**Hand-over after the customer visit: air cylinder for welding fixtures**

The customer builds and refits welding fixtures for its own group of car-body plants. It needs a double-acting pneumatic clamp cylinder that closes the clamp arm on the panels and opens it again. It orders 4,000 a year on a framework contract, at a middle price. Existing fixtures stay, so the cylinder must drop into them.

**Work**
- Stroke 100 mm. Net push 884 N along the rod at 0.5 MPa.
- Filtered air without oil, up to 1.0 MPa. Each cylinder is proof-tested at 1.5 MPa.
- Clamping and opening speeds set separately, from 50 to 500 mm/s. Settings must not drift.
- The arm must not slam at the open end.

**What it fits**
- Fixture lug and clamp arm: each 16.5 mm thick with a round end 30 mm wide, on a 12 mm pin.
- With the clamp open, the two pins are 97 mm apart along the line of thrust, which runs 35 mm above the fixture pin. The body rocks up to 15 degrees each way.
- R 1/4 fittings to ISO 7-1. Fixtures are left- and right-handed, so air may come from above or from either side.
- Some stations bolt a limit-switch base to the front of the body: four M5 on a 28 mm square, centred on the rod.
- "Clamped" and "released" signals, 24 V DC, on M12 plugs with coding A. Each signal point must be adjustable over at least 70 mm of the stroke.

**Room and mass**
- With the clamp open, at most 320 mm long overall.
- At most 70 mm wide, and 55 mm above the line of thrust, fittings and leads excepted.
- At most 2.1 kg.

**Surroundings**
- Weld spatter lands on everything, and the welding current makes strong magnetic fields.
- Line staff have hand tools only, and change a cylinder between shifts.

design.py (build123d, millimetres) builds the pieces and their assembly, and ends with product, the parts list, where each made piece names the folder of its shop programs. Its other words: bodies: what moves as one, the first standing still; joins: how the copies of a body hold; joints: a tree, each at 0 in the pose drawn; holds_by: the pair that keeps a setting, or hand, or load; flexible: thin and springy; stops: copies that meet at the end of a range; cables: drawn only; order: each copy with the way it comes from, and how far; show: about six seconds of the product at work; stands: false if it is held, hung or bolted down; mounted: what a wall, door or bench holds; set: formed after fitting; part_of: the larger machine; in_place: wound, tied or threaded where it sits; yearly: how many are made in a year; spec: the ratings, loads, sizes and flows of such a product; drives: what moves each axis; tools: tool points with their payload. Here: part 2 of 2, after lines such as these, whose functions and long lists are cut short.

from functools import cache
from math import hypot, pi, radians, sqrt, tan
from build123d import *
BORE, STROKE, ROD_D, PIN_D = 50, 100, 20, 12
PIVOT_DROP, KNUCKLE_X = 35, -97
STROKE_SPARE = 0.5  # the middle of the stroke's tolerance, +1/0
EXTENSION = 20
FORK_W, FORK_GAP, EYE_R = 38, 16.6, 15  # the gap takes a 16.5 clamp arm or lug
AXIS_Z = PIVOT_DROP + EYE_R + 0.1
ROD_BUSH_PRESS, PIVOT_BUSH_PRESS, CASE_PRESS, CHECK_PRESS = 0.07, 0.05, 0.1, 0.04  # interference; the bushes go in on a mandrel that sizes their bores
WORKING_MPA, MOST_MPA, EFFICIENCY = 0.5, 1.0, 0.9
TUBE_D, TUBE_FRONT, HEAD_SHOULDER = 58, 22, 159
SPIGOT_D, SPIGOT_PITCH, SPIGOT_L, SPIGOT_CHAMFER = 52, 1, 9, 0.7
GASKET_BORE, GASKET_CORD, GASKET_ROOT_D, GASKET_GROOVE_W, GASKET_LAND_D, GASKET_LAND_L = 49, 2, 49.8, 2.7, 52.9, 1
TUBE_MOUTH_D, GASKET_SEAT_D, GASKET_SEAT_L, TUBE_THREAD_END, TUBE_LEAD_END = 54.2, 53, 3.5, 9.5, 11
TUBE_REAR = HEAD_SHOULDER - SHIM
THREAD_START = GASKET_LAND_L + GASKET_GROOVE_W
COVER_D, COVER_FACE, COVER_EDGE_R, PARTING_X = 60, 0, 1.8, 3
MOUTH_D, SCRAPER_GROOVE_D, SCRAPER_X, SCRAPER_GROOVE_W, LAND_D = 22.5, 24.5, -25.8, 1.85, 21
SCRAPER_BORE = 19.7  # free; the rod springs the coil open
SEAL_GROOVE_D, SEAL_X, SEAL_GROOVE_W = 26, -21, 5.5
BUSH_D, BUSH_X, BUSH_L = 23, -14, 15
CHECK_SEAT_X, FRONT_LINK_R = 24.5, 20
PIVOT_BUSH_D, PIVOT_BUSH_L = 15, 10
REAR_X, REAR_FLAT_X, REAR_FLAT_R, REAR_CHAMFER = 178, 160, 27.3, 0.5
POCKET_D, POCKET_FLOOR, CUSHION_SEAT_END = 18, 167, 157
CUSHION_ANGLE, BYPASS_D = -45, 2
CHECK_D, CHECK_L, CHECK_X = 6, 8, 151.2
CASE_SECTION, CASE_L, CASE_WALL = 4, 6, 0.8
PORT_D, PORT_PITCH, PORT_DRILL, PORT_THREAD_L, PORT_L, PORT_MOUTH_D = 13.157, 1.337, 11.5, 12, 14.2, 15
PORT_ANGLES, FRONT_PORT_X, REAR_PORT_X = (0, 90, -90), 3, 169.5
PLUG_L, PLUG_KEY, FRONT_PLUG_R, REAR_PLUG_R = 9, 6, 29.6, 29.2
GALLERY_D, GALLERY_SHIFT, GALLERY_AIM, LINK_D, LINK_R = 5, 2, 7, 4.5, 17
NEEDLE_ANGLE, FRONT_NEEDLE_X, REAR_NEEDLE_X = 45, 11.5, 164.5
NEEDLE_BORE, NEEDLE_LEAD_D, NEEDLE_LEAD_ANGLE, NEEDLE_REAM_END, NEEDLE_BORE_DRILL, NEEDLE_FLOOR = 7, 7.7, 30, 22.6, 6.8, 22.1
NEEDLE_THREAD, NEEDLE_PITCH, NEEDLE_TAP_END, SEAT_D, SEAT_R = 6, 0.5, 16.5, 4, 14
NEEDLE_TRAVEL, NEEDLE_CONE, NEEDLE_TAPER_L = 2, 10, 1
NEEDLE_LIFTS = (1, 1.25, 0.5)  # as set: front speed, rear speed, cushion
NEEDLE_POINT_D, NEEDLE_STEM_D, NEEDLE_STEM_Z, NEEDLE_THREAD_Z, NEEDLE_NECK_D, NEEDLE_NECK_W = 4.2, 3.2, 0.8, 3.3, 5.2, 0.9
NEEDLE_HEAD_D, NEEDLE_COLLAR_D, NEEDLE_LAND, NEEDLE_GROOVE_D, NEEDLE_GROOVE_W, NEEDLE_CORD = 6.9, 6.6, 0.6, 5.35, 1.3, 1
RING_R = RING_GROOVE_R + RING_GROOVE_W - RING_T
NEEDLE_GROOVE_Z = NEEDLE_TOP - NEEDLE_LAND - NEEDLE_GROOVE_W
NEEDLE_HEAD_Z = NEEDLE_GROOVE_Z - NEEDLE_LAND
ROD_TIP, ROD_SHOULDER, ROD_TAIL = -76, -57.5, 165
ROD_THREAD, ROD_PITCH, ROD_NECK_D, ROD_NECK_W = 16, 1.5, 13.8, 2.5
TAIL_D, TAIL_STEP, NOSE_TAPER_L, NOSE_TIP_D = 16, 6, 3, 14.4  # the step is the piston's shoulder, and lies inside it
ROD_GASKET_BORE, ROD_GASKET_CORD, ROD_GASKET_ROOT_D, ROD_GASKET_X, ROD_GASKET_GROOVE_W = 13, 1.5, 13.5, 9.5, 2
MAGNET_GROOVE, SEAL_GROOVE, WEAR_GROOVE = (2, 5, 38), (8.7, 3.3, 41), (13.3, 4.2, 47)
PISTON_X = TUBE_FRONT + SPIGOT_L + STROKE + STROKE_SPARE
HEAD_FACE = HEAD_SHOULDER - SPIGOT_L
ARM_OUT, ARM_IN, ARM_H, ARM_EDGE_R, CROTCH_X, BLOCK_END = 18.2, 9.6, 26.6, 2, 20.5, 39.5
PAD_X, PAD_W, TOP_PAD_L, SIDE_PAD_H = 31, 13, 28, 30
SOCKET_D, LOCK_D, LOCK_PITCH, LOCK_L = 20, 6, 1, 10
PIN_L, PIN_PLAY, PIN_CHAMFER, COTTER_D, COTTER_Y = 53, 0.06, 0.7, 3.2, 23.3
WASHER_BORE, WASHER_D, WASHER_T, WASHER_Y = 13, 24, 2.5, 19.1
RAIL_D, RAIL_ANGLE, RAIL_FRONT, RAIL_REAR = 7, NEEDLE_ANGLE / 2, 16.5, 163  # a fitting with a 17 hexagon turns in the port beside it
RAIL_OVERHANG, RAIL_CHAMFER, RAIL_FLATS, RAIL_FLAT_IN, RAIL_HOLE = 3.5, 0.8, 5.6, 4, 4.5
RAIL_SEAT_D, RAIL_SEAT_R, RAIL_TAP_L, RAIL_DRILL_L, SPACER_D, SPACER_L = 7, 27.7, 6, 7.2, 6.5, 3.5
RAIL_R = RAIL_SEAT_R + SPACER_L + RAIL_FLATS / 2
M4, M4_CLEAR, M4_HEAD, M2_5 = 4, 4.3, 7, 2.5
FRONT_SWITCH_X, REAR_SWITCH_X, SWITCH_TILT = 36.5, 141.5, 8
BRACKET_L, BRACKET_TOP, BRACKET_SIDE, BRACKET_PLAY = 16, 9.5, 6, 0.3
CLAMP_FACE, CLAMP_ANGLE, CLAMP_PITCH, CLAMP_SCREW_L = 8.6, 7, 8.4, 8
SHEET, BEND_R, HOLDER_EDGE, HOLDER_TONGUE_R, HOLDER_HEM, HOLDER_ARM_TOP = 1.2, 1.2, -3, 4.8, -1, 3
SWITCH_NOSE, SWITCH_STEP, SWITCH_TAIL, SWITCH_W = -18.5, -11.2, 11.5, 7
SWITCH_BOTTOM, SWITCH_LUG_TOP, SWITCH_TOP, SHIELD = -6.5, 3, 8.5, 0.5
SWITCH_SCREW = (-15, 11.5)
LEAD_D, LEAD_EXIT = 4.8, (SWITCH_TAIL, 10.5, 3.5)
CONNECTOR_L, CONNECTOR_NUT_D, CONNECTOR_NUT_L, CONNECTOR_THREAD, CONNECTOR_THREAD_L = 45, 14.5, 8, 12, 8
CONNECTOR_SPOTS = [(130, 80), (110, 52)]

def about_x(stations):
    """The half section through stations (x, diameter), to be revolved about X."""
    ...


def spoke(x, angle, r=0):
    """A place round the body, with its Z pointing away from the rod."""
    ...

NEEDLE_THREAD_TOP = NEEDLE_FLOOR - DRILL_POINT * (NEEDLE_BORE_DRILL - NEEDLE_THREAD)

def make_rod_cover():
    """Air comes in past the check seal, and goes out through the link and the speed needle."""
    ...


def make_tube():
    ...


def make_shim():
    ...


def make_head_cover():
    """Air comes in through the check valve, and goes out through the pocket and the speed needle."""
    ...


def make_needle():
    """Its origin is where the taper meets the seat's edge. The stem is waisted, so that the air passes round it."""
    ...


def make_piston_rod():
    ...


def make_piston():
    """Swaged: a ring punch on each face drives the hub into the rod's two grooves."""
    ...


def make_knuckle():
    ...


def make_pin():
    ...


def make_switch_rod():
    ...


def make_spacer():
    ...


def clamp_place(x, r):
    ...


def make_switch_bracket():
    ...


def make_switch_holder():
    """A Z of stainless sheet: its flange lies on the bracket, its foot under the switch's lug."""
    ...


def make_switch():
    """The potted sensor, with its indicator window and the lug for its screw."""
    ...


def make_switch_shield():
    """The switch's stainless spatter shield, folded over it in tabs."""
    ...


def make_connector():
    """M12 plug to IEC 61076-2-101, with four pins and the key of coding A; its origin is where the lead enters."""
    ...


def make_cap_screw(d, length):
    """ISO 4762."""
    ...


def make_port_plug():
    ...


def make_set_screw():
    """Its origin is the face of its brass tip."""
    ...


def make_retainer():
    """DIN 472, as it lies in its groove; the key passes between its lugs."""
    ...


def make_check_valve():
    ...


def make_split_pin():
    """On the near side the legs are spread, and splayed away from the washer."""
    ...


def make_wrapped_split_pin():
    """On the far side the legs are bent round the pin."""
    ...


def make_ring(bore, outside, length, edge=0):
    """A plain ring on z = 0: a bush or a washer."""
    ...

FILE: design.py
def make_split_ring(bore, outside, length, gap):
    with BuildPart() as ring:
        add(make_ring(bore, outside, length))
        Box(gap, outside, 2 * length, align=(Align.CENTER, Align.MIN, Align.CENTER), mode=Mode.SUBTRACT)
    return ring.part


def make_o_ring(bore, cord):
    with BuildPart() as ring:
        Torus((bore + cord) / 2, cord / 2)
    return ring.part


def make_rod_seal():
    """A U-cup, with its lips toward the pressure."""
    inside, outside = ROD_D, SEAL_GROOVE_D
    with BuildPart() as seal:
        revolve(about_x([(0, inside + 0.2), (0, outside - 0.2), (2, outside - 0.2), (4.2, outside + 0.5), (4.8, outside - 0.2), (4.8, outside - 1.6), (2.4, outside - 2.6),
                         (2.4, inside + 2.6), (4.8, inside + 1.6), (4.8, inside + 0.2), (4.2, inside - 0.6), (2, inside + 0.2)]), Axis.X)
    return seal.part


def make_piston_seal():
    """A compact two-way seal."""
    root = SEAL_GROOVE[2]
    with BuildPart() as seal:
        revolve(about_x([(-1.3, root - 0.5, 0.8), (1.3, root - 0.5, 0.8), (1.3, BORE + 0.7, 1.2), (-1.3, BORE + 0.7, 1.2)]), Axis.X)
    return seal.part


def make_lip_ring(shaft):
    """Its rim is squeezed in its case. Air from the piston's side presses the lip onto the shaft, and incoming air lifts it off."""
    squeeze = 0.35
    outside, front = shaft + 2 * (CASE_SECTION - CASE_WALL), CASE_WALL - CASE_L - squeeze
    with BuildPart() as seal:
        revolve(about_x([(front, shaft + 3.6), (front, outside, 0.5), (squeeze, outside, 0.5), (squeeze, shaft + 2.6), (-0.6, shaft + 1.4), (-3.4, shaft - 0.7),
                         (-4.2, shaft - 0.2), (-4.2, shaft + 0.8), (-2, shaft + 3.6)]), Axis.X)
    return seal.part


def make_lip_case(shaft):
    seat = shaft + 2 * CASE_SECTION
    with BuildPart() as case:
        revolve(about_x([(-CASE_L, shaft + 3), (-CASE_L, seat + CASE_PRESS, 1.2), (0, seat + CASE_PRESS), (0, seat - 2 * CASE_WALL),
                         (CASE_WALL - CASE_L, seat - 2 * CASE_WALL, 0.4), (CASE_WALL - CASE_L, shaft + 3)]), Axis.X)
    return case.part


def make_coil_scraper():
    """Two turns of bronze strip on edge, drawn free: they grip the rod."""
    strip, pitch, width = 0.55, 0.6, 2
    with BuildPart() as scraper:
        with BuildLine():
            Helix(pitch, 1.9 * pitch, (SCRAPER_BORE + width) / 2, center=(0, 0, strip / 2))
        with BuildSketch(Plane.XZ):
            with Locations(((SCRAPER_BORE + width) / 2, strip / 2)):
                Rectangle(width, strip)
        sweep(is_frenet=True)
    return scraper.part


# ---------------------------------------------------------------- places

BODY = Pos(0, 0, AXIS_Z)
ROD = BODY * Pos(-EXTENSION, 0, 0)
PISTON = ROD * Pos(PISTON_X, 0, 0)
KNUCKLE = ROD * Pos(KNUCKLE_X, 0, 0)
PIVOT = BODY * Pos(0, 0, -PIVOT_DROP)
ALONG_X = Rot(0, 90, 0)
SIDES = (Rot(90, 0, 0), Rot(-90, 0, 0))
NEEDLE_BORES = [BODY * spoke(x, a) for x, a in ((FRONT_NEEDLE_X, NEEDLE_ANGLE), (REAR_NEEDLE_X, NEEDLE_ANGLE), (REAR_NEEDLE_X, CUSHION_ANGLE))]
NEEDLES = [place * Pos(0, 0, SEAT_R + lift) for place, lift in zip(NEEDLE_BORES, NEEDLE_LIFTS)]
CHECK_SEAL = BODY * Pos(CHECK_SEAT_X, 0, 0) * Rot(0, 0, 180)
PLUGS = [BODY * spoke(x, a, r) for x, r in ((FRONT_PORT_X, FRONT_PLUG_R), (REAR_PORT_X, REAR_PLUG_R)) for a in PORT_ANGLES[1:]]
RAIL_SEATS = [BODY * spoke(x, RAIL_ANGLE, RAIL_SEAT_R) for x in (RAIL_FRONT, RAIL_REAR)]
SWITCHES = [BODY * spoke(x, RAIL_ANGLE, RAIL_R) * Rot(0, 0, turn) * Rot(SWITCH_TILT, 0, 0) for x, turn in ((FRONT_SWITCH_X, 0), (REAR_SWITCH_X, 180))]
CONNECTORS = [Pos(x, y, CONNECTOR_NUT_D / 2) for x, y in CONNECTOR_SPOTS]
GASKET_X = [end + way * (GASKET_LAND_L + GASKET_GROOVE_W / 2) for end, way in ((TUBE_FRONT, 1), (TUBE_REAR, -1))]

if __name__ == "__main__":
    needle, pin, plug, spacer = make_needle(), make_pin(), make_port_plug(), make_spacer()
    split_pin, wrapped_split_pin = make_split_pin(), make_wrapped_split_pin()
    bracket, holder, switch, shield = make_switch_bracket(), make_switch_holder(), make_switch(), make_switch_shield()
    connector, washer, pivot_bush = make_connector(), make_ring(WASHER_BORE, WASHER_D, WASHER_T), make_ring(PIN_D, PIVOT_BUSH_D + PIVOT_BUSH_PRESS, PIVOT_BUSH_L, 0.4)
    tube_gasket, needle_seal, retainer = make_o_ring(GASKET_BORE, GASKET_CORD), make_o_ring(NEEDLE_BORE - 2 * NEEDLE_CORD, NEEDLE_CORD), make_retainer()
    rail_screw, clamp_screw, holder_screw, switch_screw = make_cap_screw(M4, 14), make_cap_screw(M4, CLAMP_SCREW_L), make_cap_screw(M4, 6), make_cap_screw(M2_5, 10)
    assembly = Compound(children=[
        BODY * make_rod_cover(),  # Rod cover-1
        BODY * make_tube(),  # Tube-1
        BODY * make_head_cover(),  # Head cover-1
        BODY * Pos(TUBE_REAR, 0, 0) * ALONG_X * make_shim(),  # Clocking shim-1
        *[BODY * Pos(x, 0, 0) * ALONG_X * tube_gasket for x in GASKET_X],  # Tube gasket
        BODY * Pos(BUSH_X, 0, 0) * ALONG_X * make_ring(ROD_D, BUSH_D + ROD_BUSH_PRESS, BUSH_L, 0.4),  # Rod bush-1
        BODY * Pos(SEAL_X, 0, 0) * make_rod_seal(),  # Rod seal-1
        BODY * Pos(SCRAPER_X + 0.1, 0, 0) * ALONG_X * make_coil_scraper(),  # Coil scraper-1
        BODY * Pos(CUSHION_SEAT_END, 0, 0) * make_lip_ring(TAIL_D),  # Cushion seal-1
        BODY * Pos(CUSHION_SEAT_END, 0, 0) * make_lip_case(TAIL_D),  # Cushion seal case-1
        CHECK_SEAL * make_lip_ring(ROD_D),  # Check seal-1
        CHECK_SEAL * make_lip_case(ROD_D),  # Check seal case-1
        BODY * spoke(CHECK_X, NEEDLE_ANGLE, LINK_R) * make_check_valve(),  # Check valve-1
        *[PIVOT * side * Pos(0, 0, FORK_GAP / 2) * pivot_bush for side in SIDES],  # Pivot bush
        *[place * plug for place in PLUGS],  # Port plug
        *[place * needle for place in NEEDLES],  # Needle
        *[place * Pos(0, 0, NEEDLE_GROOVE_Z + NEEDLE_GROOVE_W / 2) * needle_seal for place in NEEDLES],  # Needle seal
        *[place * Pos(0, 0, RING_R) * Rot(0, 0, -135) * retainer for place in NEEDLE_BORES],  # Needle retainer
        ROD * make_piston_rod(),  # Piston rod-1
        PISTON * make_piston(),  # Piston-1
        PISTON * Pos(ROD_GASKET_X + ROD_GASKET_GROOVE_W / 2, 0, 0) * ALONG_X * make_o_ring(ROD_GASKET_BORE, ROD_GASKET_CORD),  # Piston gasket-1
        PISTON * Pos(MAGNET_GROOVE[0] + 0.05, 0, 0) * ALONG_X * make_split_ring(MAGNET_GROOVE[2], BORE - 1, MAGNET_GROOVE[1] - 0.1, 0.5),  # Magnet-1
        PISTON * Pos(SEAL_GROOVE[0] + SEAL_GROOVE[1] / 2, 0, 0) * make_piston_seal(),  # Piston seal-1
        PISTON * Pos(WEAR_GROOVE[0] + 0.1, 0, 0) * ALONG_X * make_split_ring(WEAR_GROOVE[2], BORE - 0.1, WEAR_GROOVE[1] - 0.2, 1.5),  # Wear ring-1
        KNUCKLE * make_knuckle(),  # Knuckle-1
        KNUCKLE * spoke(PAD_X, 180, ROD_THREAD / 2) * make_set_screw(),  # Set screw-1
        *[place * pin for place in (PIVOT, KNUCKLE)],  # Pin
        *[place * side * Pos(0, 0, WASHER_Y) * washer for place in (PIVOT, KNUCKLE) for side in SIDES],  # Washer
        *[place * Rot(0, 0, 180) * Pos(0, COTTER_Y, 0) * split_pin for place in (PIVOT, KNUCKLE)],  # Split pin
        *[place * Pos(0, COTTER_Y, 0) * wrapped_split_pin for place in (PIVOT, KNUCKLE)],  # Wrapped split pin
        BODY * spoke(0, RAIL_ANGLE, RAIL_R) * make_switch_rod(),  # Switch rod-1
        *[place * spacer for place in RAIL_SEATS],  # Spacer
        *[place * Pos(0, 0, SPACER_L + RAIL_FLATS) * rail_screw for place in RAIL_SEATS],  # Switch rod screw
        *[place * bracket for place in SWITCHES],  # Switch bracket
        *[place * clamp_place(x, RAIL_D / 2 + CLAMP_SCREW_L) * clamp_screw for place in SWITCHES for x in (-CLAMP_PITCH / 2, CLAMP_PITCH / 2)],  # Clamp screw
        *[place * holder for place in SWITCHES],  # Switch holder
        *[place * Pos(0, 0, BRACKET_TOP + SHEET) * holder_screw for place in SWITCHES],  # Holder screw
        *[place * switch for place in SWITCHES],  # Switch
        *[place * shield for place in SWITCHES],  # Switch shield
        *[place * Pos(*SWITCH_SCREW, SWITCH_LUG_TOP) * switch_screw for place in SWITCHES],  # Switch screw
        *[place * connector for place in CONNECTORS],  # Switch plug
    ])


def copies(piece, *numbers):
    return [f"{piece}-{n}" for n in numbers]


def point(place, *offset):
    return [round(v, 3) for v in (place * Pos(*offset) if offset else place).position]


def heading(place, axis=(0, 0, 1)):
    return [round(v, 6) for v in (place * Pos(*axis)).position - place.position]


def thread(male, d, pitch, start, end):
    return {"male": male, "d": d, "pitch": pitch, "from": list(start), "to": list(end)}


def radial_thread(x, angle, d, pitch, outer, inner):
    return thread(False, d, pitch, point(spoke(x, angle, outer)), point(spoke(x, angle, inner)))


def cover_threads(start, face, port_x, port_r, needles):
    return [thread(True, SPIGOT_D, SPIGOT_PITCH, (start, 0, 0), (face, 0, 0)),
            *[radial_thread(port_x, a, PORT_D, PORT_PITCH, port_r, port_r - PORT_THREAD_L) for a in PORT_ANGLES],
            *[radial_thread(x, a, NEEDLE_THREAD, NEEDLE_PITCH, NEEDLE_THREAD_TOP, NEEDLE_TAP_END) for x, a in needles]]


def lead(number, way):
    """A switch's lead: out of its tail, through places (x, angle, radius) round the tube, and in a free bow to its plug."""
    place, plug = SWITCHES[number], CONNECTORS[number]
    through = [[SWITCH_BODIES[number], point(place, *LEAD_EXIT), heading(place, (1, 0, 0))]]
    spots = [Vector(point(place, *LEAD_EXIT)), *[(BODY * spoke(*w)).position for w in way]]
    for before, here, after in zip(spots, spots[1:], [*spots[2:], spots[-1]]):
        through.append(["body", [round(v, 2) for v in here], [round(v, 3) for v in (after - before).normalized()]])
    return {"d": LEAD_D, "finish": "#e6e6da plastic", "through": [*through, ["fixture", point(plug), heading(plug, (1, 0, 0))]]}


def air_flow(start, end, needle, bore=1, **pose):
    """A way out of the cylinder, which one needle opens and shuts."""
    shut, wide = NEEDLE_RANGES[needle]
    return {"of": "air", "bar": 10 * MOST_MPA, "in": point(BODY * start), "out": point(BODY * end), "bore": bore,
            "open": {**pose, needle: wide}, "shut": {**pose, needle: shut}}


def put(what, way, travel):
    return {"put": what, "from": list(way), "travel": travel}


def needle_steps(n):
    return [{"group": f"needle {n}", "steps": [{"put": [f"Needle-{n}"]}, put([f"Needle seal-{n}"], heading(NEEDLES[n - 1]), 8)]},
            put([f"@needle {n}"], heading(NEEDLES[n - 1]), 20), put([f"Needle retainer-{n}"], heading(NEEDLES[n - 1]), 5)]


def pin_steps(n):
    return [put([f"Pin-{n}"], (0, -1, 0), 60), put([f"Washer-{2 * n - 1}"], (0, -1, 0), 15), put([f"Washer-{2 * n}"], (0, 1, 0), 15),
            put([f"Split pin-{n}", f"Wrapped split pin-{n}"], (0, 0, 1), 30)]


def switch_steps(n):
    place = SWITCHES[n - 1]
    up = heading(place)
    return [put(copies("Clamp screw", 2 * n - 1, 2 * n), heading(place * clamp_place(0, 0)), 12), put([f"Switch holder-{n}"], up, 20), put([f"Holder screw-{n}"], up, 12),
            put([f"Switch-{n}", f"Switch shield-{n}"], heading(place, (0, 1, 0)), 15), put([f"Switch screw-{n}"], up, 15)]


SWITCH_BODIES = ("front switch", "rear switch")
SWITCH_GAP = REAR_SWITCH_X - FRONT_SWITCH_X - SWITCH_TAIL - (CLAMP_PITCH + M4_HEAD) / 2
SWITCH_RANGES = ([TUBE_FRONT + BRACKET_L / 2 - FRONT_SWITCH_X, SWITCH_GAP], [-SWITCH_GAP, RAIL_REAR - (M4_HEAD + BRACKET_L) / 2 - REAR_SWITCH_X])
SWITCH_STOPS = ([["Switch bracket-1", "Rod cover-1"], ["Clamp screw-2", "Switch shield-2"]],
                [["Switch shield-2", "Clamp screw-2"], ["Switch bracket-2", "Switch rod screw-2"]])
NEEDLE_JOINTS = ("front speed", "rear speed", "cushion")
NEEDLE_COVERS = ("Rod cover-1", "Head cover-1", "Head cover-1")
NEEDLE_RANGES = {name: [-360 * lift / NEEDLE_PITCH, 360 * (NEEDLE_TRAVEL - lift) / NEEDLE_PITCH] for name, lift in zip(NEEDLE_JOINTS, NEEDLE_LIFTS)}
RETRACTED, EXTENDED = -EXTENSION, STROKE + STROKE_SPARE - EXTENSION
CUSHIONED = RETRACTED + 5  # the rod's tail is in the cushion seal
THRUST = pi / 4 * BORE ** 2 * EFFICIENCY  # N for each MPa
SWITCH_NAME = "magnetic proximity switch, weld-field resistant, two-wire 24 V DC 40 mA, with lead and stainless shield"
CUSHION_NAME = "cushion seal 16 x 24 x 6, urethane lip ring in a steel case"
CHECK_NAME = "one-way check seal 20 x 28 x 6, urethane lip ring in a steel case"
FORWARD, REARWARD = (-1, 0, 0), (1, 0, 0)

product = {
    "name": "Pneumatic clamp cylinder, 50 x 100",
    "yearly": 4000,  # of this bore and stroke
    "part_of": "welding fixture",
    "stands": False,
    "mounted": ["Pin-1"],
    "pieces": {
        "Rod cover": {"folder": "rod_cover", "material": "aluminium A356", "finish": "aluminium",
                      "threads": cover_threads(TUBE_FRONT + THREAD_START, TUBE_FRONT + SPIGOT_L, FRONT_PORT_X, COVER_D / 2, [(FRONT_NEEDLE_X, NEEDLE_ANGLE)])},
        "Tube": {"folder": "tube", "material": "aluminium 6063-T6", "finish": "anodised aluminium",
                 "threads": [thread(False, SPIGOT_D, SPIGOT_PITCH, (x + way * GASKET_SEAT_L, 0, 0), (x + way * TUBE_THREAD_END, 0, 0)) for x, way in ((TUBE_FRONT, 1), (TUBE_REAR, -1))]},
        "Head cover": {"folder": "head_cover", "material": "aluminium 6061-T6", "finish": "anodised aluminium",
                       "threads": cover_threads(TUBE_REAR - THREAD_START, HEAD_FACE, REAR_PORT_X, REAR_FLAT_R, [(REAR_NEEDLE_X, NEEDLE_ANGLE), (REAR_NEEDLE_X, CUSHION_ANGLE)])},
        "Clocking shim": {"folder": "shim", "material": "stainless steel 304", "finish": "stainless steel"},
        "Needle": {"folder": "needle", "material": "free-cutting steel 11SMnPb30", "finish": "blackened steel",
                   "threads": [thread(True, NEEDLE_THREAD, NEEDLE_PITCH, (0, 0, NEEDLE_THREAD_Z), (0, 0, NEEDLE_HEAD_Z - NEEDLE_NECK_W))]},
        "Piston rod": {"folder": "piston_rod", "material": "steel C45", "finish": "chrome",
                       "threads": [thread(True, ROD_THREAD, ROD_PITCH, (ROD_TIP, 0, 0), (ROD_SHOULDER - ROD_NECK_W, 0, 0))]},
        "Piston": {"folder": "piston", "material": "aluminium 6061-T6", "finish": "aluminium", "set": True},
        "Knuckle": {"folder": "knuckle", "material": "steel C45", "finish": "blackened steel",
                    "threads": [thread(False, ROD_THREAD, ROD_PITCH, (ROD_SHOULDER - KNUCKLE_X, 0, 0), (CROTCH_X, 0, 0)),
                                radial_thread(PAD_X, 180, LOCK_D, LOCK_PITCH, FORK_W / 2, ROD_THREAD / 2)]},
        "Pin": {"folder": "pin", "material": "steel C45", "finish": "steel"},
        "Switch rod": {"folder": "switch_rod", "material": "free-cutting steel 11SMnPb30", "finish": "zinc steel"},
        "Spacer": {"folder": "spacer", "material": "free-cutting steel 11SMnPb30", "finish": "zinc steel"},
        "Switch bracket": {"folder": "switch_bracket", "material": "aluminium 6061-T6", "finish": "anodised aluminium"},
        "Switch holder": {"folder": "switch_holder", "material": "stainless steel 304", "finish": "stainless steel"},
        "Tube gasket": {"bought": "ORING 49x2", "material": "rubber NBR"},
        "Needle seal": {"bought": "ORING 5x1", "material": "rubber NBR"},
        "Piston gasket": {"bought": "ORING 13x1.5", "material": "rubber NBR"},
        "Rod seal": {"bought": "pneumatic U-cup rod seal 20 x 26 x 4.8, NBR", "material": "rubber NBR", "finish": "black rubber", "grams": 1},
        "Piston seal": {"bought": "compact two-way piston seal 50 x 41 x 2.6, NBR", "material": "rubber NBR", "finish": "black rubber", "grams": 2},
        "Cushion seal": {"bought": CUSHION_NAME, "material": "TPU", "finish": "#c9a23a plastic", "grams": 0.9},
        "Cushion seal case": {"bought": CUSHION_NAME, "material": "steel DC01", "finish": "zinc steel", "grams": 3.1},
        "Check seal": {"bought": CHECK_NAME, "material": "TPU", "finish": "#c9a23a plastic", "grams": 1.1},
        "Check seal case": {"bought": CHECK_NAME, "material": "steel DC01", "finish": "zinc steel", "grams": 3.7},
        "Check valve": {"bought": "press-in check valve cartridge 6 x 8 for air to 1.6 MPa, brass with an NBR poppet, opens at 0.01 MPa", "material": "brass C360", "finish": "brass", "grams": 1.2},
        "Needle retainer": {"bought": "internal retaining ring DIN 472 8 x 0.8", "material": "spring steel", "finish": "blackened steel", "grams": 0.14, "flexible": True},
        "Coil scraper": {"bought": "coiled bronze scraper ring for a 20 mm rod", "material": "phosphor bronze", "finish": "copper", "grams": 1.3, "flexible": True},
        "Wear ring": {"bought": "split guide ring 50 x 47 x 4, acetal", "material": "acetal (POM)", "finish": "white plastic", "grams": 1.3, "flexible": True},
        "Magnet": {"bought": "rubber-bonded ferrite magnet ring 49 x 38 x 5, split", "material": "rubber NBR", "finish": "#4a3328 plastic", "grams": 13},
        "Rod bush": {"bought": "wrapped bronze bush ISO 3547 20 x 23 x 15, greased", "material": "phosphor bronze", "finish": "bronze", "grams": 13},
        "Pivot bush": {"bought": "oil-filled sintered bronze bush 12 x 15 x 10", "material": "sintered bronze", "finish": "bronze", "grams": 4.3},
        "Port plug": {"bought": "hexagon socket taper plug R1/4, sunk type, 9 long, 6 mm key, with thread sealant", "material": "steel", "finish": "zinc steel", "grams": 7,
                      "threads": [thread(True, PORT_D, PORT_PITCH, (0, 0, 0), (0, 0, -PLUG_L))]},
        "Set screw": {"bought": "hexagon socket set screw M6 x 10 with a brass tip", "material": "steel", "finish": "blackened steel", "grams": 1.7,
                      "threads": [thread(True, LOCK_D, LOCK_PITCH, (0, 0, 1), (0, 0, LOCK_L))]},
        "Washer": {"bought": "ISO7089 M12", "finish": "zinc steel"},
        "Split pin": {"bought": "split pin ISO 1234 3.2 x 28", "material": "mild steel", "finish": "zinc steel", "grams": 1.5, "set": True},
        "Wrapped split pin": {"bought": "split pin ISO 1234 3.2 x 28, legs wrapped", "material": "mild steel", "finish": "zinc steel", "grams": 1.5, "set": True},
        # All screws take thread lock. The set screw is tightened to 3 N m, switch rod and holder screws to 1.2, clamp screws to 0.5, switch screws to 0.25.
        "Switch rod screw": {"bought": "ISO4762 M4x14", "finish": "zinc steel"},
        "Clamp screw": {"bought": "ISO4762 M4x8", "finish": "stainless steel"},
        "Holder screw": {"bought": "ISO4762 M4x6", "finish": "stainless steel"},
        "Switch screw": {"bought": "ISO4762 M2.5x10", "finish": "stainless steel"},
        "Switch": {"bought": SWITCH_NAME, "material": "PBT-GF30", "finish": "#d9d6c8 plastic", "grams": 18},
        "Switch plug": {"bought": "M12 plug, 4 pins, coding A, 24 V 4 A, moulded onto the switch's lead", "material": "TPU", "finish": "black plastic", "grams": 12},
        "Switch shield": {"bought": SWITCH_NAME, "material": "stainless steel 304", "finish": "stainless steel", "grams": 2.5},
    },
    "bodies": {
        "fixture": ["Pin-1", *copies("Washer", 1, 2), "Split pin-1", "Wrapped split pin-1", *copies("Switch plug", 1, 2)],
        "body": ["Rod cover-1", "Tube-1", "Head cover-1", "Rod bush-1", "Rod seal-1", "Coil scraper-1", "Cushion seal-1", "Cushion seal case-1", "Switch rod-1",
                 "Clocking shim-1", "Check seal-1", "Check seal case-1", "Check valve-1",
                 *copies("Port plug", 1, 2, 3, 4), *copies("Needle retainer", 1, 2, 3),
                 *[c for piece in ("Tube gasket", "Pivot bush", "Spacer", "Switch rod screw") for c in copies(piece, 1, 2)]],
        "rod": ["Piston rod-1", "Piston-1", "Piston gasket-1", "Magnet-1", "Piston seal-1", "Wear ring-1", "Knuckle-1", "Set screw-1"],
        "knuckle pin": ["Pin-2", *copies("Washer", 3, 4), "Split pin-2", "Wrapped split pin-2"],
        **{f"{name} needle": [f"Needle-{n}", f"Needle seal-{n}"] for n, name in enumerate(NEEDLE_JOINTS, 1)},
        **{name: [*[f"{piece}-{n}" for piece in ("Switch bracket", "Switch holder", "Holder screw", "Switch", "Switch shield", "Switch screw")], *copies("Clamp screw", 2 * n - 1, 2 * n)]
           for n, name in enumerate(SWITCH_BODIES, 1)},
    },
    "joins": [["Rod bush-1", "Rod cover-1", "press"], ["Pivot bush-1", "Rod cover-1", "press"], ["Pivot bush-2", "Rod cover-1", "press"],
              ["Piston-1", "Piston rod-1", "stake"], ["Cushion seal case-1", "Head cover-1", "press"],
              ["Check seal case-1", "Rod cover-1", "press"], ["Check valve-1", "Head cover-1", "press"],
              *[[f"Needle retainer-{n}", cover, "snap"] for n, cover in enumerate(NEEDLE_COVERS, 1)]],
    "joints": [
        {"name": "pivot", "type": "hinge", "on": "fixture", "moves": "body", "at": point(PIVOT), "axis": [0, 1, 0], "holds_by": "load"},
        # The rod has no key, and also turns about its axis until the knuckle is pinned to the clamp arm
        {"name": "stroke", "type": "slide", "on": "body", "moves": "rod", "at": point(PISTON), "axis": FORWARD, "range": [RETRACTED, EXTENDED]},
        {"name": "knuckle", "type": "hinge", "on": "rod", "moves": "knuckle pin", "at": point(KNUCKLE), "axis": [0, 1, 0]},
        *[{"name": name, "type": "screw", "on": "body", "moves": f"{name} needle", "at": point(place), "axis": heading(place), "pitch": NEEDLE_PITCH,
           "range": NEEDLE_RANGES[name], "holds_by": [f"Needle seal-{n}", NEEDLE_COVERS[n - 1]]} for n, (name, place) in enumerate(zip(NEEDLE_JOINTS, NEEDLES), 1)],
        # Each switch is slid over the magnet at its end of the stroke: the front one 1 forward, the rear one 5.5 forward.
        # Loosened, a bracket also rocks a little on the switch rod; and the leads must be laid aside before the two meet
        *[{"name": f"{name} setting", "type": "slide", "on": "body", "moves": name, "at": point(place), "axis": REARWARD, "range": travel,
           "holds_by": [f"Clamp screw-{2 * n - 1}", "Switch rod-1"]} for n, (name, place, travel) in enumerate(zip(SWITCH_BODIES, SWITCHES, SWITCH_RANGES), 1)],
    ],
    "stops": [{"joint": "stroke", "at": RETRACTED, "between": ["Piston-1", "Head cover-1"]},
              {"joint": "stroke", "at": EXTENDED, "between": ["Piston-1", "Rod cover-1"]},
              *[{"joint": name, "at": at, "between": [f"Needle-{n}", other]} for n, name in enumerate(NEEDLE_JOINTS, 1)
                for at, other in zip(NEEDLE_RANGES[name], (NEEDLE_COVERS[n - 1], f"Needle retainer-{n}"))],
              *[{"joint": f"{name} setting", "at": at, "between": pair} for name, ends, pairs in zip(SWITCH_BODIES, SWITCH_RANGES, SWITCH_STOPS) for at, pair in zip(ends, pairs)]],
    # Rated and peak are the push at 0.5 and 1.0 MPa, less a tenth for the seals; the pull is 0.84 of it
    "drives": [{"joint": "stroke", "by": ["Tube-1", "Piston-1"], "rated": round(THRUST * WORKING_MPA), "peak": round(THRUST * MOST_MPA), "speed": 500, "brake": False}],
    "tools": [{"on": "Knuckle-1", "at": point(KNUCKLE), "payload_kg": round(THRUST * WORKING_MPA / 9.81)}],
    # Air: 0.05 to 1.0 MPa from the fixture's five-port valve into the two top ports; the fixture's stop circuit vents or holds them.
    # Both ends meter out: the front needle sets the clamping speed and the rear needle the release, while check seal and check valve let the supply in.
    # 24 V DC, 40 mA at most, from two inputs of the fixture's controller: each two-core lead feeds one switch from pins 1 and 4 of its plug, and carries its signal.
    # Switch-1 reports "clamped", Switch-2 "released". There is no motor, brake, fan or stop button on the cylinder.
    "cables": [lead(0, [(68, 4, 37.5), (85, 1, 36), (95, -18, 33.5), (98, -50, 32), (98, -85, 32)]),
               lead(1, [(114, 34, 34.5), (100, 37, 32.5), (89, 45, 31.8), (78, 61, 31.8), (69, 82, 31.8), (62, 108, 31.8), (54, 135, 31.8), (42, 160, 31.8), (40, 195, 31.8), (46, 222, 36)])],
    "order": [
        {"put": ["Rod cover-1"]},
        put(["Rod bush-1"], REARWARD, 50), put(["Pivot bush-1"], (0, -1, 0), 15), put(["Pivot bush-2"], (0, 1, 0), 15),
        put(["Check seal-1", "Check seal case-1"], REARWARD, 12),
        put(["Rod seal-1"], FORWARD, 15), {"put": ["Coil scraper-1"], "in_place": "wound"}, put(["Tube gasket-1"], REARWARD, 15),
        *needle_steps(1), put(["Port plug-1"], (0, -1, 0), 12), put(["Port plug-2"], (0, 1, 0), 12),
        {"group": "piston and rod", "steps": [
            {"put": ["Piston rod-1"]}, put(["Piston gasket-1"], REARWARD, 30), put(["Piston-1"], REARWARD, 40),
            put(["Magnet-1"], FORWARD, 15), put(["Piston seal-1"], REARWARD, 15), put(["Wear ring-1"], REARWARD, 15)]},
        # A sleeve over thread and flats guards the check seal and the rod seal. The tube screws on to 80 N m, with thread lock
        put(["@piston and rod"], REARWARD, 140),
        put(["Tube-1"], REARWARD, 140),
        {"group": "head", "steps": [
            {"put": ["Head cover-1"]}, put(["Cushion seal-1", "Cushion seal case-1"], FORWARD, 12), put(["Check valve-1"], FORWARD, 12),
            put(["Clocking shim-1"], FORWARD, 15), put(["Tube gasket-2"], FORWARD, 15),
            *needle_steps(2), *needle_steps(3), put(["Port plug-3"], (0, -1, 0), 12), put(["Port plug-4"], (0, 1, 0), 12)]},
        # The head is run home once on a master shim, and its angle gives the shim's grade. It then screws on to 80 N m, with thread lock,
        # and the cylinder is leak-tested at 1.5 MPa
        put(["@head"], REARWARD, 25),
        put(["Knuckle-1"], FORWARD, 35), put(["Set screw-1"], (0, 0, -1), 15),
        *pin_steps(1), *pin_steps(2),
        {"group": "switches", "steps": [
            {"put": ["Switch rod-1"]}, put(["Switch bracket-1"], FORWARD, 40), put(["Switch bracket-2"], REARWARD, 40), *switch_steps(1), *switch_steps(2)]},
        put(copies("Spacer", 1, 2), heading(RAIL_SEATS[0]), 10), put(["@switches"], heading(RAIL_SEATS[0]), 25),
        put(copies("Switch rod screw", 1, 2), heading(RAIL_SEATS[0]), 20),
        put(copies("Switch plug", 1, 2), (0, 0, 1), 20),
    ],
    "show": [{"move": {"stroke": RETRACTED}, "seconds": 0.6},
             {"move": {"stroke": 30, "pivot": 5, "knuckle": -25}, "seconds": 1},
             {"move": {"stroke": EXTENDED, "pivot": 0, "knuckle": -50}, "seconds": 1},
             {"move": {"stroke": EXTENDED}, "seconds": 0.8},
             {"move": {"stroke": 30, "pivot": 5, "knuckle": -25}, "seconds": 0.8},
             {"move": {"stroke": -8, "pivot": 1, "knuckle": -5}, "seconds": 0.7},
             {"move": {"stroke": RETRACTED, "pivot": 0, "knuckle": 0}, "seconds": 0.8}],
    "spec": {
        "grams": 1820,
        "size": [REAR_X - KNUCKLE_X + EYE_R + EXTENSION, None, None],
        "volts": 24,
        "mates": [["Rod cover-1", "R1/4"], ["Head cover-1", "R1/4"]],
        "loads": [{"in": "Tube-1", "bar": 10 * MOST_MPA}, {"on": "Knuckle-1", "newtons": round(THRUST / EFFICIENCY * MOST_MPA), "way": REARWARD, "at": point(KNUCKLE)}],
        "work": [{"drive": "stroke", "by": "fluid", "out": "stroke", "travel": STROKE, "newtons": round(THRUST * WORKING_MPA), "rated": round(THRUST / EFFICIENCY * WORKING_MPA)}],
        "flows": [air_flow(spoke(PISTON_X - EXTENSION - 10, 180, BORE / 2 - 6), spoke(FRONT_PORT_X, 0, COVER_D / 2 - 3), "front speed"),
                  air_flow(spoke(HEAD_FACE - 10, 180, BORE / 2 - 6), spoke(REAR_PORT_X, 0, REAR_FLAT_R - 3), "rear speed"),
                  air_flow(spoke(HEAD_FACE - 4, 180, BORE / 2 - 6), spoke(POCKET_FLOOR - 3, 0), "cushion", stroke=CUSHIONED)],
    },
}
